Subject: Crop-spraying quadcopter, ten litres

Hello,

We are a spraying contractor with crews at about sixty depots. We run and repair our own machines. We need a ten-litre, battery-powered crop-spraying quadcopter for steep and wet fields where a tractor can't go, about 200 a year.

Our permits stop at 22 kg at take-off, with 10 kg of liquid on board. We already own the packs: 44.4 V, 10 Ah, 250 A, 96 x 175 x 76 mm, 2.7 kg, with QS8 plugs. One charge must give 6.5 minutes from take-off with a full tank, with a fifth left. Full thrust should be at least 1.7 times the full weight. We spray at 1.8 to 2.8 L/min.

It takes off from a trailer deck, so keep it within 1.9 m each way. For the road it must pack into 750 x 750 x 850 mm. One person should set it up in two minutes, and swap packs and refill between flights, all without tools.

It lives in pesticide and fertiliser mist, dust and rain, from 0 to 40 °C, and gets hosed down at night. Crews land hard on stubble: allow three times the full weight on the feet.

Crews break things. A blade or a motor should be changed at the field edge within 20 minutes with hex keys, and a whole arm at the depot within an hour. Before anyone touches a blade, one simple action must cut power to every rotor, and they must be able to see that it is cut.

We understand that you have machining, sheet metal, welding, printing and electronics assembly in house, and suppliers for castings, forgings, extrusions, plastic and rubber parts, springs, gears and coatings, but nobody for carbon laminate.

Regards,
Fleet manager

**Design reasoning**

**What 22 kg asks of four rotors**

Ten kilograms of liquid leave 12 kg for the craft, of which the pack takes 2.7. Each rotor carries 54 N in hover. I size arms and mounts for 108 N each, twice that. A hard landing puts about 167 N on each of four legs (22.75 kg x 9.81 x 3 / 4, with the mass found below).

**Where the liquid, the arms and the hinge pins go**

| Choice | Option | Outcome |
|---|---|---|
| Tank | One, under the centre | Chosen: trim hardly changes as it empties |
| | Two of 5 L at the sides | If one empties first, 5 kg at 0.25 m leaves 12 N m of roll |
| Arm fold | Down, beside the skids | Chosen: 445 mm from pivot to arm end, under a pivot 457 mm high |
| | Sideways, along the box | Pivots are 330 mm apart, so two 445 mm arms overlap and need two levels |
| Hinge pin | Below the arm | Chosen: lift presses the arm on its bracket |
| | Above the arm | A finger latch would carry the lift, about 0.9 kN at 48 mm |
| Propeller | 760 mm | Chosen: 7.3 minutes |
| | 610 mm | Power rises to 3.6 kW, which leaves 5.9 minutes |

From the top down come the pack under its canopy, a flat electronics box, the tank, and the pump between the legs. The filler stands behind the box, so refilling disturbs nothing. The tank holds about 13.5 L to the brim, which leaves air over 10 L, and its floor slopes 32 degrees to the outlet.

**Rotors against the pack**

At 55.7 N, a 760 mm disc needs 394 W ideally and about 616 W at a figure of merit of 0.64. That is 2.1 N m at 2,800 rpm. A direct-drive motor of 100 rpm/V gives 0.0955 N m/A: 2.4 N m at its rated 25 A and 4.8 at 50 A. Full thrust needs 4.1 N m at 3,900 rpm. No gearing is needed. Two sealed 6901 bearings carry the shaft, and 108 N is a light load for them.

With 85% efficiency the craft draws 2.9 kW, or 65 A. Using 80% of 444 Wh gives 7.3 minutes, even if the tank stayed full.

At full speed each blade pulls with about 1.9 kN (70 g at 0.163 m and 408 rad/s). An aluminium tang moulded into the root takes this to a steel bush, held from below by the yoke and from above by a strap. Without the strap, bolt and bush would stand on the yoke as a cantilever, with 8.6 N m at its root (1.9 kN x 4.5 mm).

**Arms that stay out of tune**

The arm tube is 30 x 0.8 mm. At the socket's mouth it sees 108 N x 342 mm = 37 N m, which is 71 MPa in 7075, against some 160 MPa in fatigue. Strength is plentiful, so vibration decides. With about 1.1 kg at its end, the tube sways at 31 Hz on a rigid root. The rotors turn at 35 Hz with an empty tank and 47 Hz with a full one. A 1.2 mm wall would bring the arm to 37 Hz, inside that band.

At the hinge, full thrust makes 43 N m about the pin. If the contact between socket and bracket acts at the middle of its height, 30 mm above the pin, it carries 1.4 kN. The 6 mm shoulder screw then sees 25 MPa in double shear. The sprung latch carries the arm's weight at rest and in landing.

**Box and landing gear**

A 1 mm floor and a 1.2 mm deck, 57 mm apart, work as the two flanges of a beam, with bent walls between them. Four milled corner brackets join the arms to both plates. Over each leg, a hexagon post takes bending into floor and deck.

The legs are 16 x 1.2 mm tube. A hard landing bends the leg's top sideways with 8.1 N m, or 42 MPa, before the cross bars help. Fore and aft the foot stands 150 mm out: 25 N m, or 131 MPa if nothing ties the feet, and welded 6061 yields near 110. Before a drop test the frame must be worked out with its ties, and the tube's wall thickened if it falls short.

**Spraying**

Four size 02 fan tips pass 0.8 L/min each at 3 bar. The wanted range therefore lies between 0.95 and 2.3 bar, within a diaphragm pump of 5 L/min and 3.5 bar. Its motor is rated at 0.15 N m at 3,000 rpm, or 47 W, against 11 W in the liquid at 2.8 L/min.

Two booms of 20 x 0.6 mm tube put the end tips 1.64 m apart. Each boom hinges outboard of its seat, so its weight holds it down in place. A quarter-turn button releases it, and the raised boom snaps into a clip on the box.

**Pieces and how they are made**

| Pieces | Material | Process and what it asks |
|---|---|---|
| Skid loops, bars, rails | 6061 tube | Bent or sawn, coped, welded, painted |
| Floor, deck | 7075 sheet | Laser cut, flat: this alloy doesn't bend well; anodised |
| Walls, battery tray, antenna bracket | 5052 sheet | Laser cut and bent, with 1.5 mm inside radii |
| Brackets, sockets, latches, mounts, hubs, boom fittings | 6061 | Milled, anodised; 200 sets don't repay casting dies |
| Motor bases, bells | 6061 | Turned and drilled, anodised |
| Shafts, end washers, blade bushes | 303 stainless | Turned |
| Arm and boom tubes | 7075 tube | Sawn; drilled or slotted |
| Tank | HDPE | Rotomoulded, 2 mm, with necks spin-welded on |
| Canopy | ASA | Thermoformed with 3 degrees of draft, then routed |
| Blades | PA6-GF30 over 7075 tangs | Injection moulded; 1,600 a year repay two moulds |
| Boom clips | ASA | Printed |

Motor kits, bearings, pump, speed controllers, flight electronics, nozzles, hose fittings and screws are bought.

**Leads and hoses**

The pack plugs in at the nose. Its plus lead runs through an arming key in the rear wall, then to a distribution board. Plus and minus lie side by side, so that their fields largely cancel at the compass. Two 12 AWG leads and a signal pair run through each hinge and tube to a controller under the motor. A loop in the box feeds out as the arm folds. Liquid passes a strainer, pump, flow meter and tee, then two Y pieces. Two 6 mm hoses run inside each boom.

A controller's current limit can't stop a short in the lead before it, which may start a fire. So an 80 A fuse on the board guards each motor's plus lead. It must blow only on a short, since a quadcopter can't fly on after losing a rotor: at 75% of its rating it carries 60 A, above the 50 A peak. A dead short draws about 1.7 kA (50.4 V through some 30 milliohms of pack, plugs and leads), and the fuse is bought to break 2 kA. The pack's share of those milliohms is assumed, and must be measured before the fuses are ordered.

**Building and mending it**

Weld the gear, hang the pump, and set the tank on the legs. Bolt the floor through the tank's rim and fit the electronics. Pin on the finished arms and plug them in while the box is open. Then come deck, booms, propellers, pack, canopy and, last, the key.

A blade comes off after two M5 and two M3 screws. A motor needs four cover screws, four M4 and the propeller's four M3, and unplugs from its controller. An arm costs more: its plug is inside the box, under a deck held by 34 screws, the battery tray's four among them.

**Check against the brief**

- 10 L: met by volume.
- 22 kg at take-off: missed. I estimate 12.75 kg ready to fill, so 22.75 kg with 10 L. The permit allows 9.2 L. This is the price of aluminium where laminate would be lighter. At least 0.75 kg must come out of box, brackets, gear, tank and booms, with their strength worked out again and the result weighed, since 12.75 kg is an estimate; lighter arm ends would sway nearer to 35 Hz.
- Customer's pack: met. Four motors at their peak draw 200 A of its 250. The tray has 1 mm to spare lengthwise, so the packs must be measured first.
- 6.5 minutes: 7.3 on paper, but 6.9 at 40 °C with the pump running. That rests on assumed efficiencies, so it isn't shown until the draw is measured in hover.
- Thrust of 1.7 times weight: met on paper, 432 N / 223 N = 1.9.
- 1.8 to 2.8 L/min: met in flow. Under 1.85 L/min the tips work below 1 bar, and the fan gets narrower and coarser.
- 1.9 m open: met, 1.67 m across the end nozzles and 1.65 m over the turning blades.
- 750 x 750 x 850 mm packed: met, about 670 x 670 x 760 mm.
- Two-minute set-up, and pack swap and refill without tools: no tools needed; times to be tested.
- Mist, dust, rain, hosing and 0 to 40 °C: to be tested. The canopy has open vents, and the deck under them is anodised, since fertiliser may mark bare 7075. The box has open bend reliefs, and its distribution board is drawn without a coating; it needs one before the test.
- Hard landing: not shown; the frame's sum comes first, then the test.
- Blade or motor in 20 minutes, arm in an hour: to be tested; the arm is the doubtful one, and if it overruns, its plug must be reachable without lifting the deck.
- One visible cut-off: met with the rotors at rest. The key sits only about 90 mm below the blades' lowest edges, so crews must stop the rotors by radio before they reach for it. The way to it from behind leads under a blade's circle, so the flight controller must be set to hold the motors locked from then on, and each time the key goes in, until a start command comes by radio. The lamp beside the key must show this lock. Both settings are still to be made. A shake test must show that the key stays in during flight, or it needs a latch.
- 200 a year: the processes suit it, but the machine hours for 6,800 milled pieces (34 a craft) must still be worked out.

Two weaknesses remain. A short in one motor's lead still brings the craft down, since its fuse guards against the fire and not against the loss of the rotor. The leads need a protective sleeve through hinge and tube, which isn't in the model yet. The arm's 31 Hz lies close under the rotors' 35 Hz, which becomes 34 Hz once the craft is down to 12 kg (35 x √(12 / 12.75)), and needs a shake test, after a sum with the hinge's give; if the two meet, the tube must change.

I haven't yet put the weight saving into the model that follows. It holds up the release.

design.py (build123d, millimetres) builds the pieces and their assembly, and ends with product, the parts list, where each made piece names the folder of its shop programs. Its other words: bodies: what moves as one, the first standing still; joins: how the copies of a body hold; joints: a tree, each at 0 in the pose drawn; stops: copies that meet at the end of a range; followers: pushed along until they touch; springs: their two ends; cables: drawn only; order: each copy with the way it comes from, and how far; show: about six seconds of the product at work; bends: pressed aside as the other moves; carries: the load of its use; yearly: how many are made in a year; spec: the ratings, loads, sizes and flows of such a product; drives: what moves each axis; tools: tool points with their payload; balances: it walks, flies, swims or balances. Part 1 of 4:

FILE: design.py
"""Ten-litre crop-spraying quadcopter with folding arms, blades and booms. The nose points to -y."""
import math
from functools import cache

from build123d import *


X, Y, Z = Vector(1, 0, 0), Vector(0, 1, 0), Vector(0, 0, 1)
ON_BASE = (Align.CENTER, Align.CENTER, Align.MIN)
PITCH = {2.5: 0.45, 3: 0.5, 4: 0.7, 5: 0.8, 6: 1}  # ISO metric coarse
CLEAR = {2.5: 2.9, 3: 3.4, 4: 4.5, 5: 5.5}  # ISO 273 medium
CLINCH_HOLE = 4.2  # M3 self-clinching nuts, in 5052 and 6061 only
LEAD_IN, SHEET_BEND = 0.5, 1.5
WAVE_T, WAVE_GAP = 0.5, 0.7  # DIN 137 wave washers, and the gap that they press in


def sin(degrees):
    return math.sin(math.radians(degrees))


def cos(degrees):
    return math.cos(math.radians(degrees))


def tan(degrees):
    return math.tan(math.radians(degrees))


def polar(radius, degrees, about=(0, 0)):
    return (about[0] + radius * cos(degrees), about[1] + radius * sin(degrees))


def four(x, y, about=(0, 0)):
    return [(about[0] + a * x, about[1] + b * y) for a in (1, -1) for b in (1, -1)]


def level(spots, z):
    return [(x, y, z) for x, y in spots]


# Main axes
ARM_ANGLES = (-45, 45, 135, 225)
HUB_ANGLES = (90, 0, 90, 45)  # each propeller hub against its arm
SPINS = (-1, 1, -1, 1)  # 1 is anticlockwise from above
ROTOR_R, ARM_Z, MOTOR_Z = 630, 494, 512
PIVOT_R, PIVOT_Z = 233, 457
HINGE_FREE, FOLD = 90, 80.9  # the hinges are free to a right angle
PROPELLER_D = 760

# Landing gear
GEAR_D, LOOP_WALL, BAR_WALL = 16, 1.2, 1
LEG_X, LEG_Y, LEG_TOP, KNEE_Z = 157, 60, 420, 334
LEG_LEAN, LEG_SPREAD, ARCH_SLOPE = 8.5, 38.5, 8
LOOP_BEND, ARCH_BEND = 54, 1200
SKID_BAR_Z, CROSS_BAR_Z, RAIL_X = 127, 218, 45
COPE_SHORT = 3  # a coped end stops this far from the axis of the tube that it meets
PLUG_FLANGE, PLUG_LENGTH, PLUG_D = 8, 16, GEAR_D - 2 * LOOP_WALL - 0.3
PLUG_SEAT, PLUG_SEAT_T = 20, 2
BOLT_SLEEVE_D, BOLT_SLEEVE_HOLE = 7, 7.1  # welded in where a bolt crosses a tube
TIE_LEVELS, TIE_W, TIE_T = (290, 260), 3.6, 1.1

# Tank
TANK_HALF, TANK_CORNER, TANK_EDGE, TANK_WALL = 174, 38, 7, 2
TANK_TOP, TANK_SHOULDER, SUMP_Z, SUMP_HALF = 440, 350, 259, 30
GROOVE_MOUTH, GROOVE_FLOOR, GROOVE_DEPTH, GROOVE_BLEND = 46, 30, 30, 10
NECK_ROWS = ((160, 391, 58, 34), (290, 415, 44, 22))  # y, z, width, height
FILLER_Y, FILLER_D, FILLER_BOTTOM, FILLER_TOP, FILLER_PITCH = 301, 63, 401, 441, 3
SPOUT_D, SPOUT_END, SPOUT_PITCH = 32, 249, 3
FILLER_SEAT, FILLER_HOLE, SPOUT_HOLE, SPOUT_FLANGE = 428, 50, 28, 2  # the threaded necks are spin-welded to the moulding
BREATHER_HOLE = 12  # the air space vents at the middle of the roof
TANK_OPENINGS = [((0, FILLER_Y, FILLER_SEAT), -Z, FILLER_HOLE), ((0, 0, SUMP_Z), Z, SPOUT_HOLE), ((0, 0, TANK_TOP), -Z, BREATHER_HOLE)]
GASKET_T, GASKET = 2, 1.6  # rubber as cut, and the gap that it is squeezed into
SLEEVE_D, SLEEVE_HOLE, SPACER_D = 12.5, 14.5, 17.5  # the tank may shrink and swell round its spacers
LEG_BOLTS, RIM_BOLTS = four(LEG_X, LEG_Y), four(LEG_Y, LEG_X)

FLOOR_T, PLATE, WALL = 1, 1.2, 1
FLOOR_TOP, DECK_UNDER = 448, 505
FLOOR_UNDER, DECK_TOP, BAY = FLOOR_TOP - FLOOR_T, DECK_UNDER + PLATE, DECK_UNDER - FLOOR_TOP
PLATE_HALF, WALL_OUT, WALL_LENGTH = 174, 172, 282
TABS, TAB, TAB_PLAY = (-85, 85), 20, 0.25
WALL_BEND, RELIEF = SHEET_BEND + WALL, 1.2  # the lower bend reliefs drain the box
FOOT_END, FOOT_W, FOOT_EAR, WALL_LUG, WALL_FIX = 124, 8, 7, (16, 14), 8  # each wall has a foot on the floor and two lugs under the deck
WALL_FIXES = [(side * (FOOT_END - WALL_LUG[0] / 2), WALL_FIX) for side in (1, -1)]
WALL_SCREW_Z, AERIALS, LEAD_AT = 497, [(152, 15), (-152, 15)], (-140, 42)  # aerials and leads leave between floor and tank
GROMMET, LOOM_GROMMET, DECK_GROMMET = (6.5, 9), (12, 14), (3, 12)  # bore, hole; each lead's plug passes its hole
LAMP_Z, LAMP_SIZE = 493, (42, 12)
ISOLATOR_X, ISOLATOR_Z = -90, 472  # in the rear wall, a hand's width under the rotors
BLOCK = (8, 10, 12)
BLOCK_X = WALL_OUT - WALL - BLOCK[0] / 2
POST_D, POST_THREAD = 6, 8
LEG_POST_FLATS, LEG_POST_H = 14, BAY - WALL  # a post over each leg takes its bending into floor and deck
LEG_SCREW, LEG_SCREW_GRIP = 50, 10  # a stud, and how far it stands in its post

# Arm hinge, about its pivot: x outward, z up
STOP_X, TUBE_Z = -9, ARM_Z - PIVOT_Z
BRACKET_LOW, BRACKET_HIGH = FLOOR_TOP - PIVOT_Z, DECK_UNDER - PIVOT_Z
BRACKET_W, BRACKET_TAIL, BRACKET_FOOT, BRACKET_WEB, BRACKET_FLANGE = 42, -58, -40, 4, 6
BRACKET_SCREWS = [(-18, 15), (-18, -15), (-32, 9), (-32, -9)]
WINDOW_Z, WINDOW_D = 24, 22  # cable way, which an XT60 plug passes
LOOM_Z, LOOM_D, LOOM_TIE_X, LOOM_TIE_HOLE = 29, 8.4, -129, 4.8
SLACK_LEGS, SLACK_DEPTH, SLACK_BEND = (-108, -72), 52, 15  # a loop with 78 to spare, of which the fold takes 50
KNUCKLE_R, KNUCKLE_W, PIVOT_D = 7.5, 25.8, 6  # ISO 7379 shoulder screw
BUSH_D, BUSH_BORE, BUSH_LENGTH, BUSH_FLANGE = 8, PIVOT_D + 0.03, 8, 1  # the bore closes as it is pressed in
CLEVIS_FRONT, CLEVIS_W, CLEVIS_TOP, CLEVIS_FLOOR = -39, 14, 57, 45
SOCKET_W, SOCKET_END, SOCKET_GAP, SOCKET_SEAT, SOCKET_WAY = 35, 55, 28, 5, 26
SOCKET_TOP, CHANNEL_TOP = TUBE_Z + SOCKET_W / 2, 20
CHEEK_TOP, CHEEK_SLOT, CHEEK_SLOT_W = 12, ((13, 1), (31, 10)), 5.5
CHEEK_STEP, CHEEK_STEP_AT = 1.5, (10, 30)
CATCH_X, CATCH_SIZE, CATCH_PLAY = -4.5, (7.5, 9.5), 0.25
SOCKET_SCREW = 2.5
SOCKET_PINS = [((49, SOCKET_W / 2, TUBE_Z), Y), ((49, -SOCKET_W / 2, TUBE_Z), -Y), ((22, 0, SOCKET_TOP), Z)]
LATCH_T, LATCH_PIVOT, LATCH_HEEL, LATCH_TOP, LATCH_PIN = 5, (-44, 52), (-57, 47.5), 75.5, 3
LATCH_PIN_SEAT = LATCH_PIN - 0.02
SPRING_X, SPRING_SEAT, SPRING_D, SPRING_WIRE, SPRING_FREE = -53, 37, 4.8, 0.8, 12.5  # 16 N as fitted
HEEL_ARM = math.dist(LATCH_PIVOT, LATCH_HEEL)
LATCH_LIFT = math.degrees(math.asin((LATCH_PIVOT[1] - CLEVIS_FLOOR) / HEEL_ARM) - math.asin((LATCH_PIVOT[1] - LATCH_HEEL[1]) / HEEL_ARM))

ARM_D, ARM_WALL, ARM_BORE = 30, 0.8, 30.15
MOUNT_BACK, MOUNT_FRONT, MOUNT_W, MOUNT_H, MOUNT_BULGE = -52, 48, 44, 36, 58
MOUNT_WALL, MOUNT_END, MOUNT_BOSS, MOUNT_ROOF, MOUNT_WAY, COVER = 1.5, 2, 6.5, 3, 26, 1
MOUNT_MID = (MOUNT_BACK + MOUNT_FRONT) / 2
SLEEVE_END, SLEEVE_SEAT, SLEEVE_OD, SLEEVE_W, SLEEVE_Z = -107, -53, 34, 43, ARM_Z - MOTOR_Z
EAR_TOP, SPLIT_Z, CAP_TOP, CAP_EAR = SLEEVE_Z + 6, SLEEVE_Z - 4, SLEEVE_Z - 5, SLEEVE_Z - 10
CAP_LENGTH = SLEEVE_SEAT - SLEEVE_END
CLAMP_SCREWS = [(x, y) for x in (-93, -84, -75) for y in (18.5, -18.5)]
SLEEVE_PINS = [((-100, side * SLEEVE_W / 2, SLEEVE_Z), Y * side) for side in (1, -1)]
COVER_SCREWS = four(46.7, 18.7, (MOUNT_MID, 0))
ARM_LENGTH = ROTOR_R + SLEEVE_SEAT - PIVOT_R - SOCKET_SEAT

# Motor, about its seat
MOTOR_D, BELL_D, RING_BORE, RING_LOW, RING_HIGH, BELL_TOP = 90, 95, 87, 7, 36, 54
BEARING_BORE, BEARING_D, BEARING_W, BEARING_LEVELS = 12, 24, 6, (2, 28)  # sealed bearing 6901, clearance C3
BEARING_TOP = BEARING_LEVELS[1] + BEARING_W
SPACER_LENGTH = BEARING_LEVELS[1] - BEARING_LEVELS[0] - BEARING_W
PRELOAD_GAP = 1.2  # a wave spring presses on the lower outer ring, which floats
STATOR_D, STATOR_BORE, STATOR_Z, STACK, TEETH, MAGNETS = 81, 30, 12, 18, 36, 42
BASE_HUB, BELL_UNDER, SHAFT_SEAT, SHAFT_HEAD, SHAFT_THREAD = 8, 47, 13, 17, 10
PILOT_BORE, PILOT_H = 20.5, BEARING_LEVELS[0] - 0.15
MOTOR_SCREWS = [polar(20, 45 + 90 * k) for k in range(4)]
PHASE_HOLES, PHASE_HOLE = [polar(21, a) for a in (-15, 0, 15)], 4
PHASE_PLUG, PHASE_PLUG_X, PHASE_SLOT = (20, 8.4, 4.5, 7.5), 21, (10.4, 22)  # the motor's plug meets the controller as the cover closes
BASE_VENTS, BASE_VENT = [polar(35.5, 30 * k) for k in range(12)], 14
BELL_BORE, BELL_RIM, BELL_VENTS, BELL_VENT, BELL_VENT_Z = 84, (42.6, 45), 24, 5, 39.8  # the spinning bell draws air up through the windings and throws it out under its rim

BLADE_X, BLADE_ROOT, BLADE_T, BLADE_BUSH, BLADE_HOLE, WASHER_T = 34, 14, 8, 8, 5.1, 0.5
BLADE_GATE = 0.3 - BLADE_ROOT  # a flat where the gate is cut off
TANG_T, TANG_R, TANG_END, TANG_SEAT = 2, 11, (32, 7), 10  # a moulded-in tang takes the blade's pull of 1.9 kN to the bush
TANG_KEY, TANG_KEYS = 4, [(x, side * y) for x, y in ((10, 6), (18, 5), (26, 3.5)) for side in (1, -1)]  # the nylon keys through these holes
TANG_PIN, TANG_PIN_X = 2.5, 14  # the mould grips the tang round its eye, and a pin sets it straight
TANG = Pos(0, 0, -TANG_T / 2)
DISC_T, DISC_GAP = 0.4, 1.2  # two disc springs in series, 1.8 high when free
YOKE_D, YOKE_W, YOKE_T, YOKE_PAD, YOKE_POST, STRAP_END = 40, 20, 4, 7.5, (13, 19), 12
BLADE_Z, STRAP_Z, STRAP_T = YOKE_PAD + WASHER_T + BLADE_T / 2, YOKE_PAD + 2 * WASHER_T + BLADE_T + DISC_GAP, 5
HUB_SCREWS = [polar(15, a) for a in (60, 120, 240, 300)]
BLADE_BOLTS, STRAP_SCREWS = [(BLADE_X, 0), (-BLADE_X, 0)], [(side * sum(YOKE_POST) / 2, 0) for side in (1, -1)]
POST_CORNER = (BLADE_X - YOKE_POST[1], YOKE_W / 2)
BLADE_FOLD = 180 - math.degrees(math.atan2(POST_CORNER[1], POST_CORNER[0]) + math.asin(BLADE_ROOT / math.hypot(*POST_CORNER)))
BLADE_ROWS = (  # x, leading y, trailing y, pitch angle, camber, thickness, thickness at the edges
    (15, BLADE_ROOT, -BLADE_ROOT, 0, 0, BLADE_T, BLADE_T),
    (32, 15, -17, 3, 0, 4.7, 4),
    (56, 21, -29, 15, 1.4, 4.5, 1.3),
    (85, 26, -41, 18, 2.6, 4.4, 0.9),
    (122, 26, -42, 15.5, 2.7, 4.1, 0.9),
    (170, 24, -37, 12, 2.4, 3.6, 0.9),
    (230, 20, -29, 9.5, 1.9, 3, 0.9),
    (285, 15, -22, 8, 1.4, 2.4, 0.9),
    (324, 8, -17, 7, 0.9, 1.8, 0.9),
    (PROPELLER_D / 2 - BLADE_X, -1, -14, 6.5, 0.4, 1.3, 0.9),
)

# Canopy
CANOPY_WALL, CANOPY_DRAFT, CANOPY_EDGE = 1.2, 3, 9
NOSE, BROW, TAIL, TAIL_R, HUMP_Y = (37, -181), (69, -85), (56, 171), 40, 119
NOSE_Z, ROOF_Z, HUMP_Z, HUMP_TOP_R, HUMP_FOOT_R = 563, 599, 620, 35, 64
SEAL_T, SEAL_SQUEEZE, SEAL_DRAIN, BRIM = 4, 1.3, 16, 13  # the studs set how deep the rim sinks into the foam, which is open at nose and tail to drain
RIM_Z, BRIM_TOP = DECK_TOP + SEAL_T - SEAL_SQUEEZE, DECK_UNDER + 10 + CANOPY_WALL
CANOPY_STUDS = [(side * x, y) for x, y in ((55, -145), (47.5, 165.5)) for side in (1, -1)]
STUD_BALL, CANOPY_GROMMET, GROMMET_LIP = 4.6, (3.5, 5.5), 1.5  # the canopy snaps over four ball studs and pulls off by hand
NOSE_VENTS = ((-94, 62), (-107, 52), (-120, 40), (-133, 26), (-147, 12))  # y, length
TAIL_VENTS, TAIL_VENT, VENT_W, VENT_BOW = (549, 566, 583), 52, 3.5, 130

# Battery and electronics
BATTERY, TRAY_T, TRAY_LIP, TRAY_GAP, PAD_T = (96, 175, 76), 1, 12, 2, 3
TRAY_Z, TRAY_LENGTH = DECK_TOP + TRAY_GAP, BATTERY[1] + 3
BATTERY_Z = TRAY_Z + TRAY_T + PAD_T
HATCH, HATCH_SEAL = (76, 138, 12), (5, 3)  # the tray is the hatch's lid; its foam is squeezed by a third
POST_PATTERN = (38, 80)
POSTS = four(*POST_PATTERN)
BELTS, BELT_W, BELT_T, EAR_W = (-45, 45), 20, 1.2, 34
INLET_AT, INLET, INLET_PITCH, INLET_POLES, INLET_POST = (-38, -122), (28, 14), 40, 14, 50  # at the nose, far from the compass and beside the vents
MAIN_D, MAIN_BEND, MAIN_X, MAIN_TURN_Y = 6.5, 20, -82, 118  # 8 AWG; plus and minus lie together, so that their fields cancel
MAIN_TIES = [(MAIN_X, y) for y in (-45, 45)]
INLET_FLANGE, INLET_TAIL, INLET_NOSE, PACK_PLUG_H = 4, 6, 11, 24
INLET_NECK = DECK_TOP - FLOOR_TOP - INLET_POST - INLET_FLANGE
INLET_HOLES = [(side * INLET_PITCH / 2, 0) for side in (1, -1)]
INLET_SCREWS = [(INLET_AT[0], INLET_AT[1] + x) for x, _ in INLET_HOLES]
MAST_W, MAST_H, MAST_T, MAST_FOOT, MAST_Y = 24, 88, 1.5, 34, HUMP_Y + 19
MAST_HOLES, MAST_ACCESS = [(6, -20), (-6, -20)], 7
MAST_SCREWS, PUCK_LEAD = [(x, MAST_Y + y) for x, y in MAST_HOLES], (0, HUMP_Y - 23.5)
BOARD, BOARD_CUT, BOARD_T, BOARD_POST, BOARD_HOLE, BOARD_HOLES = 120, 24, 2, 10, 3.2, four(33, 33)
BOARD_Z = FLOOR_TOP + BOARD_POST
BOARD_TOP, OUTLET_R, AUX_R, AUX_ANGLES, TERMINALS = BOARD_Z + BOARD_T, 59, 52, (270, 180), [(-12, 50), (12, 50)]
FUSE, FUSES = (7, 14, 5), four(50, 20)  # one for each motor's plus lead, beside its outlet
XT60, XT30 = (16, 8.4, 8, 7.5), (10.2, 5.2, 7.5, 6)  # width, height, body ahead of the pins, nose
XT60_PINS, XT30_PINS, TERMINAL_PINS = (7.2, 2.7), (5, 1.9), (2.54, 1.5)  # pitch, hole
TERMINAL_PIN = 1.13  # square; its corners bite into the plated hole
TERMINAL_W, TERMINAL_H, TERMINAL_ROWS, LUG_T, DAMPER_H, SHELF = 13, 9, 5, 1.2, 15, 78
SHELF_Z = BOARD_TOP + DAMPER_H
CONTROLLER, MODULE, RECEIVER = (53, 72, 20), (53, 34, 14), (34, 50, 14)
CONTROLLER_Z, MODULE_AT, RECEIVER_AT = SHELF_Z + PLATE, (0, -125), (118, -10)
SIGNAL_PLUG, SIGNAL_SEAT = (9, 4.2, 7), 4  # JST GH
CONTROLLER_SIDE, CONTROLLER_BACK = CONTROLLER[0] / 2, CONTROLLER[1] / 2
CONTROLLER_PORTS = {  # x, y, the way it faces
    "motor 1": (CONTROLLER_SIDE, -22, X), "motor 2": (CONTROLLER_SIDE, 22, X), "motor 3": (-CONTROLLER_SIDE, 22, -X), "motor 4": (-CONTROLLER_SIDE, -22, -X),
    "module": (-12, -CONTROLLER_BACK, -Y), "receiver": (CONTROLLER_SIDE, RECEIVER_AT[1], X), "pump": (-CONTROLLER_SIDE, 6, -X),
    "meter": (-CONTROLLER_SIDE, -6, -X), "lamp": (12, CONTROLLER_BACK, Y), "puck": (0, CONTROLLER_BACK, Y),
}

# Pump and plumbing
PUMP_Z, PUMP_D, PUMP_REAR, HEAD_REAR, HEAD_FRONT, SWITCH_FRONT, PORT_Y, PORT_X = 169, 50, 72, -25, -60, -88, -43, 38
PUMP_PLATE_T, MOUNT_RUBBER = 1.5, 8
PUMP_PLATE_Z = CROSS_BAR_Z - GEAR_D / 2 - PUMP_PLATE_T
PUMP_Y = 25
PUMP_FEET, RAIL_BOLTS = four(29, 30, (0, PUMP_Y)), four(RAIL_X, 40, (0, PUMP_Y))
MAIN_HOSE, BRANCH_HOSE, COLLAR_T, HOSE_SEAT = 8, 6, 4, 9
OUTLET_Z, OUTLET_REACH, TEE_AT, TEE_REACH, METER_LENGTH, ELBOW_REACH = 243, 28, (0, 56, 230.5), 15, 50, 16  # the tee stands clear of the outlet cap's swing
METER_THREAD, METER_PITCH, METER_STEM = 13.16, 1.337, 9  # G1/4

BOOM_D, BOOM_WALL, BOOM_RISE, BOOM_DROP, BOOM_ROOT, BOOM_END = 20, 0.6, 16, -25, -37, 634
BOOM_PIVOT, BOOM_FOLD, BOOM_PIN, LUG_R = (23, -2), 81, 4, 5.5  # the raised boom snaps into the clip on the side wall
CLIP_Z, CLIP_W, CLIP_T, CLIP_THROAT, CLIP_LIP, CLIP_SCREWS = 478, 18, 1.6, 19, 6, (-5, 5)
SADDLE_W, SADDLE_R, SADDLE_GAP, SEAT_Z, TONGUE_TOP, TONGUE_END = 28, 11.5, 13, -9.5, -5, -50
CRADLE_W, CRADLE_LUG, BRIDGE_LOW, BRIDGE_START, BRIDGE_END = 18, 10, -14.5, -52, 30
RINGS, RING_W, RING_D, PINCH_Z, PINCH_W, SLIT = (-33, 23), 8, 26, BOOM_DROP - 15.5, 10, 1
LOCK_X, LOCK_D, LOCK_STEM, LOCK_FLATS, LOCK_WAIST, LOCK_H = -43, 12, 6, 6.4, (3, 17), 24  # a turn button; a quarter turn lets it through its slot
LOCK_NECK, LOCK_WASHER, LOCK_GAP = TONGUE_TOP - SEAT_Z + 0.25, 1, 0.8  # its screw sets the squeeze of a rubber washer
LOCK_FOOT, LOCK_FOOT_T, LOCK_FLOOR, LOCK_TURN = 14, 2.4, SEAT_Z - 2.5, 90
LOCK_TRACK, LOCK_PIN, LOCK_GROOVE = 4.8, (2.5, 4), (2.8, 1.7)  # a pin in a groove of the button's foot stops it both ways
DETENT, DETENT_BALL, DIMPLE = (3, 4), 2, 1.6  # a sprung ball clicks in at both ends
LOCK_PIN_AT, DETENT_AT = (polar(LOCK_TRACK, a, (LOCK_X, 0)) for a in (90, 270))
DIMPLES, DETENT_RISE = [polar(LOCK_TRACK, 270 - a) for a in (0, LOCK_TURN)], (DIMPLE + DETENT_BALL - DETENT_BALL / sin(45)) / 2
NOZZLES, END_NOZZLE_TILT, NOZZLE_D, NOZZLE_W = (88, 642), 10, 38, 20
HOSE_SLOTS, HOSE_SLOT = (159, 562), (20, 8)
NOZZLE_STEM, NOZZLE_SEAT, NOZZLE_PORT, NOZZLE_LUG, NOZZLE_SLEEVE = -35, -50, NOZZLE_D / 2 + 1, 10, (26, 20)
PASSAGE_Y, PASSAGE_Z, NOZZLE_PLUG = 14, -19, (8, 6, 24)  # the inner nozzle's passage beside the boom; its plug's thread, length and mouth


# Shared features

def rod(d, start, way, length, mode=Mode.ADD):
    """A cylinder on the part that is being built."""
    with Locations(Plane(start, z_dir=way)):
        Cylinder(d / 2, length, align=ON_BASE, mode=mode)


def holes(d, starts, way, depth):
    for start in starts:
        rod(d, start, way, depth, Mode.SUBTRACT)


def lead_in(d, mouth, way, size=LEAD_IN):
    with Locations(Plane(mouth, z_dir=way)):
        Cone(d / 2 + size, d / 2 - size, 2 * size, align=ON_BASE, mode=Mode.SUBTRACT)


def blind_thread(d, mouth, way, depth):
    """A plain thread, with its core hole three pitches deeper."""
    holes(d, [mouth], way, depth)
    holes(d - PITCH[d], [mouth], way, depth + 3 * PITCH[d])


def blended(points, radii, closed=False):
    """Straights through the points, with an arc of the given radius at each corner."""
    points, stations = [Vector(p) for p in points], []
    for k, (corner, radius) in enumerate(zip(points, radii)):
        if not radius:
            stations.append([corner])
            continue
        back, ahead = (points[k - 1] - corner).normalized(), (points[(k + 1) % len(points)] - corner).normalized()
        half = back.get_angle(ahead) / 2
        crown = corner + (back + ahead).normalized() * (radius / sin(half) - radius)
        stations.append([corner + back * (radius / tan(half)), crown, corner + ahead * (radius / tan(half))])
    edges = []
    for here, following in zip(stations, stations[1:] + stations[:closed]):
        if len(here) == 3:
            edges.append(Edge.make_three_point_arc(*here))
        if (following[0] - here[-1]).length > 1e-5:
            edges.append(Edge.make_line(here[-1], following[0]))
    return edges


def outline(corners):
    """A face through corners (x, y) or (x, y, radius)."""
    face = Face(Wire(blended([c[:2] for c in corners], [c[2] if len(c) > 2 else 0 for c in corners], closed=True)))
    return face if face.normal_at().Z > 0 else -face


def turned(section):
    """Revolves a half section of (radius, z) about z, on the part that is being built."""
    revolve(Plane.XZ * outline(section), Axis.Z)


def ring_section(bore, outside, length, edge=0.2):
    a, b = bore / 2, outside / 2
    return [(a + edge, 0), (b - edge, 0), (b, edge), (b, length - edge), (b - edge, length), (a + edge, length), (a, length - edge), (a, edge)]


def round_piece(section):
    with BuildPart() as piece:
        turned(section)
    return piece.part


def plain_ring(bore, outside, length):
    with BuildPart() as ring:
        Cylinder(outside / 2, length, align=ON_BASE)
        Hole(bore / 2)
    return ring.part


def flat_piece(sketch, thickness):
    with BuildPart() as piece:
        extrude(sketch, thickness, dir=Z)
    return piece.part


# Landing gear

def leg_point(z, end=1):
    """The axis of the +x loop's rear (1) or front (-1) leg at a height under the knee."""
    run = (KNEE_Z - z) / cos(LEG_LEAN)
    return Vector(LEG_X + run * sin(LEG_LEAN), end * (LEG_Y + run * tan(LEG_SPREAD)), z)


def loop_corners():
    """Corners and bend radii of a skid loop, from the front leg's top to the rear one's."""
    half = (90 - LEG_SPREAD - ARCH_SLOPE) / 2
    toe = GEAR_D / 2 - LOOP_BEND * (sin(ARCH_SLOPE + half) / sin(half) - 1) * cos(LEG_LEAN)
    arch = leg_point(toe + leg_point(toe).Y * tan(ARCH_SLOPE) * cos(LEG_LEAN), 0)
    front, rear = ([Vector(LEG_X, end * LEG_Y, LEG_TOP - PLUG_FLANGE), leg_point(KNEE_Z, end), leg_point(toe, end)] for end in (-1, 1))
    return [*front, arch, *rear[::-1]], [0, LOOP_BEND, LOOP_BEND, ARCH_BEND, LOOP_BEND, LOOP_BEND, 0]


def make_skid_loop():
    corners, radii = loop_corners()
    with BuildPart() as loop:
        with BuildSketch(Plane(corners[0], z_dir=-Z)):
            Circle(GEAR_D / 2)
            Circle(GEAR_D / 2 - LOOP_WALL, mode=Mode.SUBTRACT)
        sweep(path=Wire(blended(corners, radii)))
    return loop.part


def leg_way(side, end):
    way = (leg_point(KNEE_Z, end) - leg_point(0, end)).normalized()
    return Vector(side * way.X, way.Y, way.Z)


# Each bar: its axis, half the span between the tubes that it joins, and their directions at its + and - end
SKID_BAR = (Y, leg_point(SKID_BAR_Z).Y, (leg_way(1, 1), leg_way(1, -1)))
CROSS_BAR = (X, leg_point(CROSS_BAR_Z).X, (leg_way(1, 1), leg_way(-1, 1)))
PUMP_RAIL = (Y, leg_point(CROSS_BAR_Z).Y, (X, X))
BOOM_WAY = Vector(cos(BOOM_RISE), 0, sin(BOOM_RISE))
SADDLE_HOLE = 4.1
BOLT_SLEEVE_SECTION = ring_section(4.3, BOLT_SLEEVE_D, GEAR_D)


def make_bolt_sleeve():
    return round_piece(BOLT_SLEEVE_SECTION)


def coped_tube(axis, half, meets):
    rod(GEAR_D, axis * (COPE_SHORT - half), axis, 2 * (half - COPE_SHORT))
    holes(GEAR_D - 2 * BAR_WALL, [axis * -half], axis, 2 * half)
    for end, way in zip((1, -1), meets):
        holes(GEAR_D, [axis * (end * half) - way * 40], way, 80)


def make_skid_bar():
    with BuildPart() as bar:
        coped_tube(*SKID_BAR)
        holes(BOLT_SLEEVE_HOLE, [BOOM_WAY * -GEAR_D], BOOM_WAY, 2 * GEAR_D)
    return bar.part


def make_cross_bar():
    with BuildPart() as bar:
        coped_tube(*CROSS_BAR)
    return bar.part


def make_pump_rail():
    with BuildPart() as rail:
        coped_tube(*PUMP_RAIL)
        holes(BOLT_SLEEVE_HOLE, [(0, y, GEAR_D) for _, y in RAIL_BOLTS[:2]], -Z, 2 * GEAR_D)
    return rail.part


PLUG_SECTION = [(2.5, -PLUG_LENGTH), (PLUG_D / 2 - LEAD_IN, -PLUG_LENGTH), (PLUG_D / 2, LEAD_IN - PLUG_LENGTH), (PLUG_D / 2, -PLUG_FLANGE),
                (GEAR_D / 2, -PLUG_FLANGE), (GEAR_D / 2, -PLUG_SEAT_T), (PLUG_SEAT / 2, -PLUG_SEAT_T), (PLUG_SEAT / 2, -LEAD_IN), (PLUG_SEAT / 2 - LEAD_IN, 0), (2.5, 0)]


def make_leg_plug():
    return round_piece(PLUG_SECTION)


# Tank

@cache
def tank_body(inset):
    """The tank's skin, or with an inset the room in it."""
    half, floor = TANK_HALF - inset, TANK_HALF - GROOVE_DEPTH - inset
    slope = math.degrees(math.atan2(TANK_SHOULDER - SUMP_Z, TANK_HALF - SUMP_HALF))
    shoulder, sump = TANK_SHOULDER + inset * tan(45 - slope / 2), SUMP_HALF - inset * tan(slope / 2)
    mouth, foot = GROOVE_MOUTH / 2 + inset * 0.7, GROOVE_FLOOR / 2 + inset * 0.7
    flank = [(half + 10, mouth + 8), (half + 0.2, mouth + 8), (half + 0.2, mouth, GROOVE_BLEND - inset), (floor, foot, GROOVE_BLEND + inset)]
    groove = outline(flank + [(x, -y, *r) for x, y, *r in flank[::-1]])
    with BuildPart() as niche:
        extrude(Pos(0, 0, LEG_TOP + inset) * groove, LEG_TOP - SUMP_Z, dir=-Z)
        fillet(niche.edges().group_by(Axis.Z)[-1].filter_by_position(Axis.X, 0, half + 1), 3 + inset)
    with BuildPart() as body:
        with BuildSketch(Plane.XY.offset(SUMP_Z + inset)):
            RectangleRounded(2 * sump, 2 * sump, sump - 6)
        with BuildSketch(Plane.XY.offset(shoulder)) as waist:
            RectangleRounded(2 * half, 2 * half, TANK_CORNER - inset)
        loft(ruled=True)
        extrude(waist.sketch, TANK_TOP - inset - shoulder)
        fillet(body.edges().group_by(Axis.Z)[-1], TANK_EDGE - inset)
        fillet(body.edges().filter_by_position(Axis.Z, shoulder - 0.1, shoulder + 0.1), 2 * TANK_EDGE - inset)
        with PolarLocations(0, 4), Locations((0, LEG_Y), (0, -LEG_Y)):
            add(niche.part, mode=Mode.SUBTRACT)
        with BuildSketch(Plane.XY.offset(TANK_TOP - inset)):  # sunk panels stiffen the roof
            with GridLocations(150, 150, 2, 2):
                RectangleRounded(116 + inset, 116 + inset, 24)
        extrude(amount=-3, taper=60, mode=Mode.SUBTRACT)
        for y, z, width, height in NECK_ROWS:
            with BuildSketch(Plane((0, y, z), x_dir=X, z_dir=Y)):
                RectangleRounded(width - 2 * inset, height - 2 * inset, 9 - inset)
        loft(ruled=True)
        fillet(body.edges(Select.NEW), 1 + inset)
        cup = outline([(0, FILLER_BOTTOM + inset), (FILLER_D / 2 - inset, FILLER_BOTTOM + inset, TANK_EDGE - inset),
                       (FILLER_D / 2 - inset, FILLER_SEAT - inset), (0, FILLER_SEAT - inset)])
        revolve(Plane((0, FILLER_Y, 0), x_dir=Y, z_dir=X) * cup, Axis((0, FILLER_Y, 0), Z))
        holes(SLEEVE_HOLE + 2 * inset, level(LEG_BOLTS + RIM_BOLTS, LEG_TOP - 1), Z, 25)
    return body.part


def make_tank():
    with BuildPart() as tank:
        add(tank_body(0))
        add(tank_body(TANK_WALL), mode=Mode.SUBTRACT)
        for mouth, way, d in TANK_OPENINGS:
            holes(d, [mouth], way, 2 * TANK_WALL)
    return tank.part


RIM_T, TANK_GAP = TANK_TOP - LEG_TOP, FLOOR_UNDER - TANK_TOP
TANK_SPACER_SECTION = [(CLEAR[5] / 2, -RIM_T), (SLEEVE_D / 2 - 0.3, -RIM_T), (SLEEVE_D / 2, 0.3 - RIM_T), (SLEEVE_D / 2, 0),
                       (SPACER_D / 2, 0), (SPACER_D / 2, TANK_GAP - LEAD_IN), (SPACER_D / 2 - LEAD_IN, TANK_GAP), (CLEAR[5] / 2, TANK_GAP)]


def make_tank_spacer():
    return round_piece(TANK_SPACER_SECTION)


# Centre box

def bracket_spots():
    return [tuple((Rot(0, 0, a) * Pos(PIVOT_R + x, y)).position)[:2] for a in ARM_ANGLES for x, y in BRACKET_SCREWS]


def cut_circles(d, spots):
    with Locations(*spots):
        Circle(d / 2, mode=Mode.SUBTRACT)


def plate_blank(*aprons):
    with BuildSketch() as blank:
        Rectangle(2 * PLATE_HALF, 2 * PLATE_HALF)
        across = 2 * (PIVOT_R + STOP_X - 0.5)
        Rectangle(across, across, rotation=45, mode=Mode.INTERSECT)
        fillet(blank.vertices(), 3)
        for apron in aprons:
            add(apron)
        with PolarLocations(WALL_OUT, 4), Locations(*[(-depth, at) for at, depth in WALL_FIXES]):
            Circle(CLEAR[3] / 2, mode=Mode.SUBTRACT)
        cut_circles(CLEAR[4], bracket_spots())
    return blank.sketch


def make_floor():
    with BuildSketch() as floor:
        add(plate_blank())
        cut_circles(CLEAR[5], LEG_BOLTS + RIM_BOLTS)
        cut_circles(CLEAR[3], POSTS + BOARD_HOLES + INLET_SCREWS)
        cut_circles(LOOM_TIE_HOLE, [polar(PIVOT_R + LOOM_TIE_X, a) for a in ARM_ANGLES] + MAIN_TIES)
        cut_circles(GROMMET[1], AERIALS)
        cut_circles(LOOM_GROMMET[1], [LEAD_AT])
    return flat_piece(floor.sketch, FLOOR_T)


def make_deck():
    with BuildSketch() as deck:
        add(plate_blank(canopy_plan(BRIM + 2.5)))
        with PolarLocations(PIVOT_R + (BRACKET_TAIL + CLEVIS_FRONT) / 2, 4, 45):
            Rectangle(CLEVIS_FRONT - BRACKET_TAIL + 0.6, CLEVIS_W + 0.6, mode=Mode.SUBTRACT)
        with PolarLocations(PIVOT_R + CLEVIS_FRONT, 4, 45):  # the deck lifts off past the latches
            Rectangle(-CLEVIS_FRONT, LATCH_T + 1, align=(Align.MIN, Align.CENTER), mode=Mode.SUBTRACT)
        with PolarLocations(WALL_OUT - WALL / 2, 4), Locations(*[(0, at) for at in TABS]):
            Rectangle(WALL + TAB_PLAY, TAB + TAB_PLAY, mode=Mode.SUBTRACT)
        RectangleRounded(*HATCH, mode=Mode.SUBTRACT)
        with Locations(INLET_AT):
            RectangleRounded(INLET[1] + 1, INLET[0] + 1, 1, mode=Mode.SUBTRACT)
        cut_circles(CLEAR[3], POSTS + [(BLOCK_X, 0), (-BLOCK_X, 0)] + CANOPY_STUDS + MAST_SCREWS)
        cut_circles(CLEAR[4], LEG_BOLTS)
        cut_circles(DECK_GROMMET[1], [PUCK_LEAD])
    return flat_piece(deck.sketch, PLATE)


def wall_foot():
    """Lies on the floor, under the tank's bolts; y runs inward from the wall's outer face."""
    bolt, (width, depth) = WALL_OUT - LEG_X, WALL_LUG
    ear = bolt + FOOT_EAR
    half = [(FOOT_END, WALL_BEND), (FOOT_END, depth, 2), (FOOT_END - width, depth, 2), (FOOT_END - width - depth + FOOT_W, FOOT_W),
            (LEG_Y + ear, FOOT_W), (LEG_Y + FOOT_EAR, ear, 4), (LEG_Y - FOOT_EAR, ear, 4), (LEG_Y - ear, FOOT_W)]
    with BuildSketch() as foot:
        add(outline(half + [(-x, y, *r) for x, y, *r in half[::-1]]))
        cut_circles(CLEAR[5] + 0.5, [(LEG_Y, bolt), (-LEG_Y, bolt)])
        cut_circles(CLINCH_HOLE, WALL_FIXES)
    return foot.sketch


def wall_lugs():
    half, depth = WALL_LUG[0] / 2, WALL_LUG[1]
    with BuildSketch() as lugs:
        for x, _ in WALL_FIXES:
            add(outline([(x - half, WALL_BEND), (x + half, WALL_BEND), (x + half, depth, 2), (x - half, depth, 2)]))
        cut_circles(CLINCH_HOLE, WALL_FIXES)
    return lugs.sketch


WALL_BENDS = [(0, 0, 2 * FOOT_END), *[(x, BAY, WALL_LUG[0]) for x, _ in WALL_FIXES]]  # middle, edge, length


def front_web():
    with BuildSketch() as web:
        Rectangle(WALL_LENGTH, BAY, align=(Align.CENTER, Align.MIN))
        with Locations(*[(at, BAY) for at in TABS]):
            Rectangle(TAB, 2 * PLATE)
        for x, edge, length in WALL_BENDS:
            with Locations((x, edge)):
                Rectangle(length, 2 * WALL_BEND, mode=Mode.SUBTRACT)
                with GridLocations(length + RELIEF, 0, 2, 1):
                    SlotOverall(2 * (WALL_BEND + RELIEF), RELIEF, rotation=90, mode=Mode.SUBTRACT)
    return web.sketch


def rear_web():
    with BuildSketch() as web:
        add(front_web())
        with Locations((0, LAMP_Z - FLOOR_TOP)):
            RectangleRounded(LAMP_SIZE[0] + 0.4, LAMP_SIZE[1] + 0.4, 2, mode=Mode.SUBTRACT)
        with Locations((ISOLATOR_X, ISOLATOR_Z - FLOOR_TOP)):
            RectangleRounded(INLET[0] + 0.6, INLET[1] + 0.6, 1, mode=Mode.SUBTRACT)
            cut_circles(CLEAR[3], INLET_HOLES)
    return web.sketch


def side_web():
    with BuildSketch() as web:
        add(front_web())
        cut_circles(CLEAR[3], [(0, WALL_SCREW_Z - FLOOR_TOP)])
        cut_circles(CLINCH_HOLE, [(x, CLIP_Z - FLOOR_TOP) for x in CLIP_SCREWS])
    return web.sketch


def flanged_wall(web):
    """x along the wall, y up, z inward."""
    with BuildSketch() as bend:
        Circle(WALL_BEND)
        Circle(SHEET_BEND, mode=Mode.SUBTRACT)
        Rectangle(WALL_BEND, WALL_BEND, align=Align.MAX, mode=Mode.INTERSECT)
    with BuildPart() as wall:
        extrude(web, WALL, dir=Z)
        for x, edge, length in WALL_BENDS:
            way = -1 if edge else 1
            extrude(Plane((x, edge + way * WALL_BEND, WALL_BEND), x_dir=Y * way, z_dir=X * way) * bend.sketch, length / 2, both=True)
        extrude(Plane.XZ * wall_foot(), WALL, dir=Y)
        extrude(Plane.XZ.offset(-BAY) * wall_lugs(), WALL, dir=-Y)
    return wall.part


def make_front_wall():
    return flanged_wall(front_web())


def make_rear_wall():
    return flanged_wall(rear_web())


def make_side_wall():
    return flanged_wall(side_web())


BLOCK_TAPS = [((0, 0, 0), -Z, BLOCK[2]), ((BLOCK[0] / 2, 0, WALL_SCREW_Z - DECK_UNDER), -X, BLOCK[0])]


def make_wall_block():
    with BuildPart() as block:
        Box(*BLOCK, align=(Align.CENTER, Align.CENTER, Align.MAX))
        for mouth, way, depth in BLOCK_TAPS:
            holes(3, [mouth], way, depth)
    return block.part


def make_frame_post():
    with BuildPart() as post:
        Cylinder(POST_D / 2, BAY, align=ON_BASE)
        blind_thread(3, (0, 0, 0), Z, POST_THREAD)
        blind_thread(3, (0, 0, BAY), -Z, POST_THREAD)
    return post.part


LEG_POST_TAPS = [((0, 0, 0), Z, 5, LEG_SCREW_GRIP + 2), ((0, 0, LEG_POST_H), -Z, 4, POST_THREAD)]


def make_leg_post():
    with BuildPart() as post:
        with BuildSketch():
            RegularPolygon(LEG_POST_FLATS / 2, 6, major_radius=False)
        extrude(amount=LEG_POST_H)
        for mouth, way, d, depth in LEG_POST_TAPS:
            blind_thread(d, mouth, way, depth)
    return post.part


# Arm hinge

def make_corner_bracket():
    web, low, high = STOP_X - BRACKET_WEB, BRACKET_LOW + BRACKET_FLANGE, BRACKET_HIGH - BRACKET_FLANGE
    side = outline([(BRACKET_FOOT, BRACKET_LOW), (STOP_X, BRACKET_LOW), (STOP_X, BRACKET_HIGH), (BRACKET_TAIL, BRACKET_HIGH),
                    (BRACKET_TAIL, SPRING_SEAT - 2), (-49, SPRING_SEAT - 2, 2), (-42, high, 5.5), (web, high, 5.5), (web, low, 5.5), (BRACKET_FOOT, low)])
    half = [(KNUCKLE_R, BRACKET_W / 2), (-22, BRACKET_W / 2, 6), (BRACKET_TAIL + 6, CLEVIS_W / 2, 8), (BRACKET_TAIL, CLEVIS_W / 2)]
    plan = outline(half + [(x, -y, *r) for x, y, *r in half[::-1]])
    knuckle = outline([(STOP_X, BRACKET_LOW), (KNUCKLE_R, BRACKET_LOW, KNUCKLE_R), (KNUCKLE_R, KNUCKLE_R, KNUCKLE_R), (STOP_X, KNUCKLE_R)])
    with BuildPart() as bracket:
        extrude(Plane.XZ * side, BRACKET_W / 2, both=True)
        extrude(plan, CLEVIS_TOP, both=True, mode=Mode.INTERSECT)
        extrude(Plane.XZ * knuckle, KNUCKLE_W / 2, both=True)
        with Locations((BRACKET_TAIL, 0, BRACKET_HIGH)):
            Box(CLEVIS_FRONT - BRACKET_TAIL, CLEVIS_W, CLEVIS_TOP - BRACKET_HIGH, align=(Align.MIN, Align.CENTER, Align.MIN))
        with BuildSketch(Plane.XY.offset(CLEVIS_FLOOR)):
            with Locations((BRACKET_TAIL, 0)):
                SlotCenterToCenter(2 * (CLEVIS_FRONT + 1 - BRACKET_TAIL), LATCH_T + 0.4)
        extrude(amount=CLEVIS_TOP, mode=Mode.SUBTRACT)
        holes(BUSH_D, [(0, -KNUCKLE_W / 2, 0)], Y, KNUCKLE_W)
        for way in (Y, -Y):
            lead_in(BUSH_D, way * (-KNUCKLE_W / 2), way, 0.3)
        holes(LATCH_PIN_SEAT, [(LATCH_PIVOT[0], -CLEVIS_W / 2, LATCH_PIVOT[1])], Y, CLEVIS_W)
        holes(SPRING_D + 0.5, [(SPRING_X, 0, SPRING_SEAT)], Z, CLEVIS_FLOOR - SPRING_SEAT)
        holes(WINDOW_D, [(STOP_X, 0, WINDOW_Z)], -X, BRACKET_WEB + 1)
        holes(4, level(BRACKET_SCREWS, BRACKET_LOW), Z, BAY)
    return bracket.part


PIVOT_BUSH_SECTION = [(BUSH_BORE / 2 + 0.2, -BUSH_LENGTH), (BUSH_D / 2 - 0.2, -BUSH_LENGTH), (BUSH_D / 2 + 0.02, LEAD_IN - BUSH_LENGTH), (BUSH_D / 2 + 0.02, 0),
                      (5.5, 0), (5.5, BUSH_FLANGE), (BUSH_BORE / 2 + 0.3, BUSH_FLANGE), (BUSH_BORE / 2, BUSH_FLANGE - 0.3), (BUSH_BORE / 2, 0.2 - BUSH_LENGTH)]


def make_pivot_bush():
    return round_piece(PIVOT_BUSH_SECTION)


def cheek_slot():
    with BuildSketch() as slot:
        SlotArc(Edge.make_line(*CHEEK_SLOT), CHEEK_SLOT_W)
    return slot.sketch


def cheek_step():
    x, z = CHEEK_STEP_AT
    return outline([(x, z, 5.5), (x, -20), (SOCKET_END + 10, -20), (SOCKET_END + 10, z)])


def make_arm_socket():
    heel = polar(-STOP_X / cos(30), 180 + HINGE_FREE + 30)
    side = outline([(STOP_X, SOCKET_TOP), (STOP_X, CHEEK_TOP), (-7, -7, 7), heel, (SOCKET_END, 10, 3), (SOCKET_END, SOCKET_TOP)])
    half = SOCKET_W / 2
    arch = outline([(-half, -15), (half, -15), (half, SOCKET_TOP, half), (-half, SOCKET_TOP, half)])
    with BuildPart() as socket:
        with BuildSketch(Plane.YZ.offset(STOP_X)):
            add(arch)
            with Locations((0, CHANNEL_TOP)):
                RectangleRounded(SOCKET_GAP, 50, 7.5, align=(Align.CENTER, Align.MAX), mode=Mode.SUBTRACT)
        extrude(amount=SOCKET_END - STOP_X)
        with BuildSketch(Plane.XZ):
            with Locations((STOP_X, CHEEK_TOP)):
                Rectangle(SOCKET_END - STOP_X, 30, align=(Align.MIN, Align.MAX))
            add(side, mode=Mode.SUBTRACT)
            add(cheek_slot())
        extrude(amount=SOCKET_W, both=True, mode=Mode.SUBTRACT)
        for way in (1, -1):
            extrude(Plane.XZ.offset(way * half) * cheek_step(), CHEEK_STEP, dir=Y * way, mode=Mode.SUBTRACT)
        holes(ARM_BORE, [(SOCKET_SEAT, 0, TUBE_Z)], X, SOCKET_END)
        holes(SOCKET_WAY, [(STOP_X, 0, TUBE_Z)], X, SOCKET_END)
        holes(PIVOT_D, [(0, -half, 0)], Y, SOCKET_W)
        lead_in(ARM_BORE, (SOCKET_END, 0, TUBE_Z), -X)
        lead_in(SOCKET_WAY, (STOP_X, 0, TUBE_Z), X)
        with BuildSketch(Plane.XY.offset(TUBE_Z)):
            with Locations((CATCH_X, 0)):
                RectangleRounded(*CATCH_SIZE, 1.8, align=(Align.MIN, Align.CENTER))
        extrude(amount=SOCKET_W, mode=Mode.SUBTRACT)
        for mouth, out in SOCKET_PINS:
            holes(SOCKET_SCREW, [mouth], -out, 5)
    return socket.part


def make_arm_latch():
    rest, tooth = BRACKET_HIGH, CATCH_X + CATCH_PLAY
    side = outline([LATCH_HEEL, (-40, LATCH_HEEL[1], 3), (-40, 62, 2), (-23, 62, 2), (-23, rest), (STOP_X - 1, rest),
                    (STOP_X - 1, SOCKET_TOP + 2.5, 2), (tooth, SOCKET_TOP + 2.5, 2), (tooth, SOCKET_TOP - 4), (tooth + 1, SOCKET_TOP - 4),
                    (1.5, SOCKET_TOP + 1.5), (1.5, LATCH_TOP, 2), (LATCH_HEEL[0], LATCH_TOP, 2)])
    with BuildPart() as latch:
        extrude(Plane.XZ * side, LATCH_T / 2, both=True)
        holes(LATCH_PIN + 0.1, [(LATCH_PIVOT[0], -LATCH_T, LATCH_PIVOT[1])], Y, 2 * LATCH_T)
    return latch.part


def make_latch_spring():
    return plain_ring(SPRING_D - 2 * SPRING_WIRE, SPRING_D, LATCH_HEEL[1] - SPRING_SEAT)


# Arm and motor mount

ARM_PINS = [*[(at[0] - SOCKET_SEAT, out, SOCKET_SCREW + 0.3) for at, out in SOCKET_PINS],
            *[(ARM_LENGTH + at[0] - SLEEVE_SEAT, out, 3.3) for at, out in SLEEVE_PINS]]


def make_arm_tube():
    with BuildPart() as tube:
        with BuildSketch(Plane.YZ):
            Circle(ARM_D / 2)
            Circle(ARM_D / 2 - ARM_WALL, mode=Mode.SUBTRACT)
        extrude(amount=ARM_LENGTH)
        for x, out, d in ARM_PINS:
            holes(d, [(x, 0, 0)], out, ARM_D)
    return tube.part


def mount_plan():
    with BuildSketch() as plan:
        with Locations((MOUNT_MID, 0)):
            Rectangle(MOUNT_FRONT - MOUNT_BACK, MOUNT_W)
        Circle(MOUNT_BULGE / 2)
        fillet(plan.vertices().filter_by_position(Axis.X, -MOUNT_BULGE / 2, MOUNT_BULGE / 2), 10)
        fillet(plan.vertices().group_by(Axis.X)[-1], 3)
    return plan.sketch


def sleeve_section(low, high, ear_low, ear_high):
    """The part of the arm clamp between two heights, with its screw ears."""
    with BuildSketch() as section:
        with Locations((0, SLEEVE_Z)):
            Circle(SLEEVE_OD / 2)
        with Locations((0, (low + high) / 2)):
            Rectangle(SLEEVE_W, high - low, mode=Mode.INTERSECT)
        with Locations((0, (ear_low + ear_high) / 2)):
            Rectangle(SLEEVE_W, ear_high - ear_low)
        fillet([v for v in section.vertices() if 5 < abs(v.X) < SLEEVE_W / 2 - 1], 5.5)
    return section.sketch


def phase_slot():
    with BuildSketch() as slot:
        with Locations((PHASE_PLUG_X, 0)):
            RectangleRounded(*PHASE_SLOT, 2.7)
    return slot.sketch


def make_motor_mount():
    inside = MOUNT_FRONT - MOUNT_BACK
    with BuildPart() as mount:
        extrude(mount_plan(), -MOUNT_H)
        extrude(Plane.YZ.offset(SLEEVE_END) * sleeve_section(SPLIT_Z, 0, SPLIT_Z, EAR_TOP), MOUNT_BACK - SLEEVE_END, dir=X)
        turned([(0, 0), (BEARING_D / 2 - 0.03, 0), (BEARING_D / 2 - 0.03, PILOT_H - 0.3), (BEARING_D / 2 - 0.33, PILOT_H), (0, PILOT_H)])
        with BuildSketch(Plane.XY.offset(-MOUNT_H)):
            with Locations((MOUNT_MID, 0)):
                RectangleRounded(inside - 2 * MOUNT_BOSS, MOUNT_W - 2 * MOUNT_WALL, 4.3)
                RectangleRounded(inside - 2 * MOUNT_END, MOUNT_W - 2 * MOUNT_BOSS, 4.3)
            Circle(MOUNT_BULGE / 2 - MOUNT_WALL)
        extrude(amount=MOUNT_H - MOUNT_ROOF, mode=Mode.SUBTRACT)
        holes(ARM_BORE, [(SLEEVE_END, 0, SLEEVE_Z)], X, CAP_LENGTH)
        holes(MOUNT_WAY, [(SLEEVE_SEAT, 0, SLEEVE_Z)], X, 6)
        lead_in(ARM_BORE, (SLEEVE_END, 0, SLEEVE_Z), X)
        holes(PILOT_BORE, [(0, 0, -MOUNT_ROOF)], Z, 10)
        holes(CLEAR[4], level(MOTOR_SCREWS, 0), -Z, MOUNT_ROOF)
        extrude(phase_slot(), -MOUNT_ROOF, mode=Mode.SUBTRACT)
        holes(3, level(CLAMP_SCREWS, SPLIT_Z), Z, 18)
        for mouth, out in SLEEVE_PINS:
            holes(3, [mouth], -out, 9)
        for mouth in level(COVER_SCREWS, -MOUNT_H):
            blind_thread(3, mouth, Z, POST_THREAD)
    return mount.part

def make_clamp_cap():
    with BuildPart() as cap:
        extrude(Plane.YZ.offset(SLEEVE_END) * sleeve_section(-2 * MOUNT_H, CAP_TOP, CAP_EAR - 0.5, CAP_TOP), CAP_LENGTH, dir=X)
        holes(ARM_D, [(SLEEVE_END, 0, SLEEVE_Z)], X, CAP_LENGTH)
        holes(CLEAR[3], level(CLAMP_SCREWS, CAP_TOP), -Z, 10)
        holes(6, level(CLAMP_SCREWS, CAP_EAR), -Z, 10)
    return cap.part


def make_mount_cover():
    with BuildSketch() as cover:
        add(mount_plan())
        cut_circles(CLEAR[3], COVER_SCREWS)
    return flat_piece(cover.sketch, COVER)


# Motor

BASE_SECTION = [(BEARING_D / 2 + LEAD_IN, 0), (MOUNT_BULGE / 2 - 1, 0), (MOTOR_D / 2 - 1, 3.5), (MOTOR_D / 2 - 1, RING_LOW - 1.5), (27, RING_LOW - 1.5), (24.5, BASE_HUB),
                (17, BASE_HUB), (17, STATOR_Z), (STATOR_BORE / 2 - 0.02, STATOR_Z), (STATOR_BORE / 2 - 0.02, STATOR_Z + STACK), (STATOR_BORE / 2 - 1, STATOR_Z + STACK + 2),
                (STATOR_BORE / 2 - 1, RING_HIGH), (10.5, RING_HIGH), (10.5, BEARING_TOP), (BEARING_D / 2 + 0.005, BEARING_TOP), (BEARING_D / 2 + 0.005, LEAD_IN)]  # bearing seat H7; the stator slides on and is bonded


def make_motor_base():
    with BuildPart() as base:
        turned(BASE_SECTION)
        holes(4, level(MOTOR_SCREWS, 0), Z, BASE_HUB)
        holes(PHASE_HOLE, level(PHASE_HOLES, 0), Z, BASE_HUB)
        holes(BASE_VENT, level(BASE_VENTS, 0), Z, BASE_HUB)
    return base.part


BELL_SECTION = [(BELL_BORE / 2, RING_HIGH - 5), (RING_BORE / 2 - 0.3, RING_HIGH - 5), (RING_BORE / 2 + 0.04, RING_HIGH - 4.4), (RING_BORE / 2 + 0.04, RING_HIGH),
                (MOTOR_D / 2, RING_HIGH), (MOTOR_D / 2, BELL_RIM[0]), (BELL_D / 2 - LEAD_IN, BELL_RIM[0]), (BELL_D / 2, BELL_RIM[0] + LEAD_IN),
                (BELL_D / 2, BELL_RIM[1] - LEAD_IN), (BELL_D / 2 - LEAD_IN, BELL_RIM[1]), (YOKE_D / 2 + 1, BELL_TOP - 3.5), (YOKE_D / 2, BELL_TOP),
                (SHAFT_SEAT / 2 + LEAD_IN, BELL_TOP), (SHAFT_SEAT / 2, BELL_TOP - LEAD_IN), (SHAFT_SEAT / 2, BELL_UNDER), (28, BELL_UNDER), (BELL_BORE / 2, 44.2)]
BELL_VENT_WAYS = [Vector(*polar(1, 360 / BELL_VENTS * (k + 0.5))) for k in range(BELL_VENTS)]


def make_motor_bell():
    with BuildPart() as bell:
        turned(BELL_SECTION)
        holes(3, level(HUB_SCREWS, BELL_TOP), -Z, BELL_TOP - BELL_UNDER)
        for way in BELL_VENT_WAYS:
            holes(BELL_VENT, [way * (BELL_BORE / 2 - 1) + Z * BELL_VENT_Z], way, 5)
    return bell.part


SHAFT_END, SHAFT_TOP, SHAFT_HOLLOW = BEARING_LEVELS[0] + 0.5, BELL_TOP + 3, (8.5, 36)
SHAFT_SECTION = [(0, SHAFT_END), (BEARING_BORE / 2 - 0.3, SHAFT_END), (BEARING_BORE / 2 + 0.003, SHAFT_END + 0.8), (BEARING_BORE / 2 + 0.003, BELL_UNDER + 0.2),
                 (SHAFT_SEAT / 2 + 0.02, BELL_UNDER + 1.2), (SHAFT_SEAT / 2 + 0.02, BELL_TOP), (SHAFT_HEAD / 2 - 0.03, BELL_TOP),
                 (SHAFT_HEAD / 2 - 0.03, SHAFT_TOP - LEAD_IN), (SHAFT_HEAD / 2 - LEAD_IN, SHAFT_TOP), (0, SHAFT_TOP)]  # bearing seat k5


def make_motor_shaft():
    with BuildPart() as shaft:
        turned(SHAFT_SECTION)
        blind_thread(5, (0, 0, SHAFT_END), Z, SHAFT_THREAD)
        holes(SHAFT_HOLLOW[0], [(0, 0, SHAFT_TOP)], -Z, SHAFT_HOLLOW[1])
    return shaft.part


END_WASHER_T = 2.5
OUTER_SPACER_SECTION = ring_section(21, BEARING_D - 0.15, SPACER_LENGTH - PRELOAD_GAP)
INNER_SPACER_SECTION = ring_section(BEARING_BORE + 0.2, 15, SPACER_LENGTH)
SHAFT_COLLAR_SECTION = ring_section(BEARING_BORE + 0.2, 15, BELL_UNDER - BEARING_TOP)
END_WASHER_SECTION = ring_section(CLEAR[5], 15, END_WASHER_T)


def make_outer_spacer():
    return round_piece(OUTER_SPACER_SECTION)


def make_inner_spacer():
    return round_piece(INNER_SPACER_SECTION)


def make_shaft_collar():
    return round_piece(SHAFT_COLLAR_SECTION)


def make_end_washer():
    return round_piece(END_WASHER_SECTION)


# Propeller

def make_hub_yoke():
    with BuildPart() as yoke:
        with BuildSketch() as plan:
            SlotCenterToCenter(2 * BLADE_X, YOKE_W)
            Circle(YOKE_D / 2)
            fillet(plan.vertices().filter_by_position(Axis.X, -YOKE_D / 2, YOKE_D / 2), 4)
        extrude(amount=YOKE_T)
        with Locations(*BLADE_BOLTS):
            Cylinder(8, YOKE_PAD, align=ON_BASE)
        with Locations(*STRAP_SCREWS):
            Box(YOKE_POST[1] - YOKE_POST[0], YOKE_W, STRAP_Z, align=ON_BASE)
        holes(SHAFT_HEAD, [(0, 0, 0)], Z, YOKE_T)
        lead_in(SHAFT_HEAD, (0, 0, 0), Z)
        holes(CLEAR[3], level(HUB_SCREWS, 0), Z, YOKE_T)
        holes(5, level(BLADE_BOLTS, 0), Z, YOKE_PAD)
        for mouth in level(STRAP_SCREWS, STRAP_Z):
            blind_thread(3, mouth, -Z, POST_THREAD)
    return yoke.part


def make_hub_strap():
    with BuildSketch() as plan:
        Rectangle(2 * BLADE_X, 14)
        with Locations(*BLADE_BOLTS):
            Circle(STRAP_END)
        fillet(plan.vertices().filter_by_position(Axis.X, -BLADE_X, BLADE_X), 10)
        cut_circles(BLADE_HOLE, BLADE_BOLTS)
        cut_circles(CLEAR[3], STRAP_SCREWS)
    return flat_piece(plan.sketch, STRAP_T)


BLADE_BUSH_SECTION = ring_section(BLADE_HOLE, BLADE_BUSH - 0.2, STRAP_Z - YOKE_PAD)


def make_blade_bush():
    return round_piece(BLADE_BUSH_SECTION)


def blade_point(row, along, side):
    """A point of a blade section: along runs from the leading edge (0) to the trailing edge (1); side is 1 above, -1 below, 0 midway."""
    x, lead, trail, pitch, camber, thick, edge = row
    y = lead + (trail - lead) * along
    swell = 2.6 * math.sqrt(along) * (1 - along) if side else 0
    return Vector(x, y, y * tan(pitch) + 4 * camber * along * (1 - along) + side * (edge + (thick - edge) * swell) / 2)
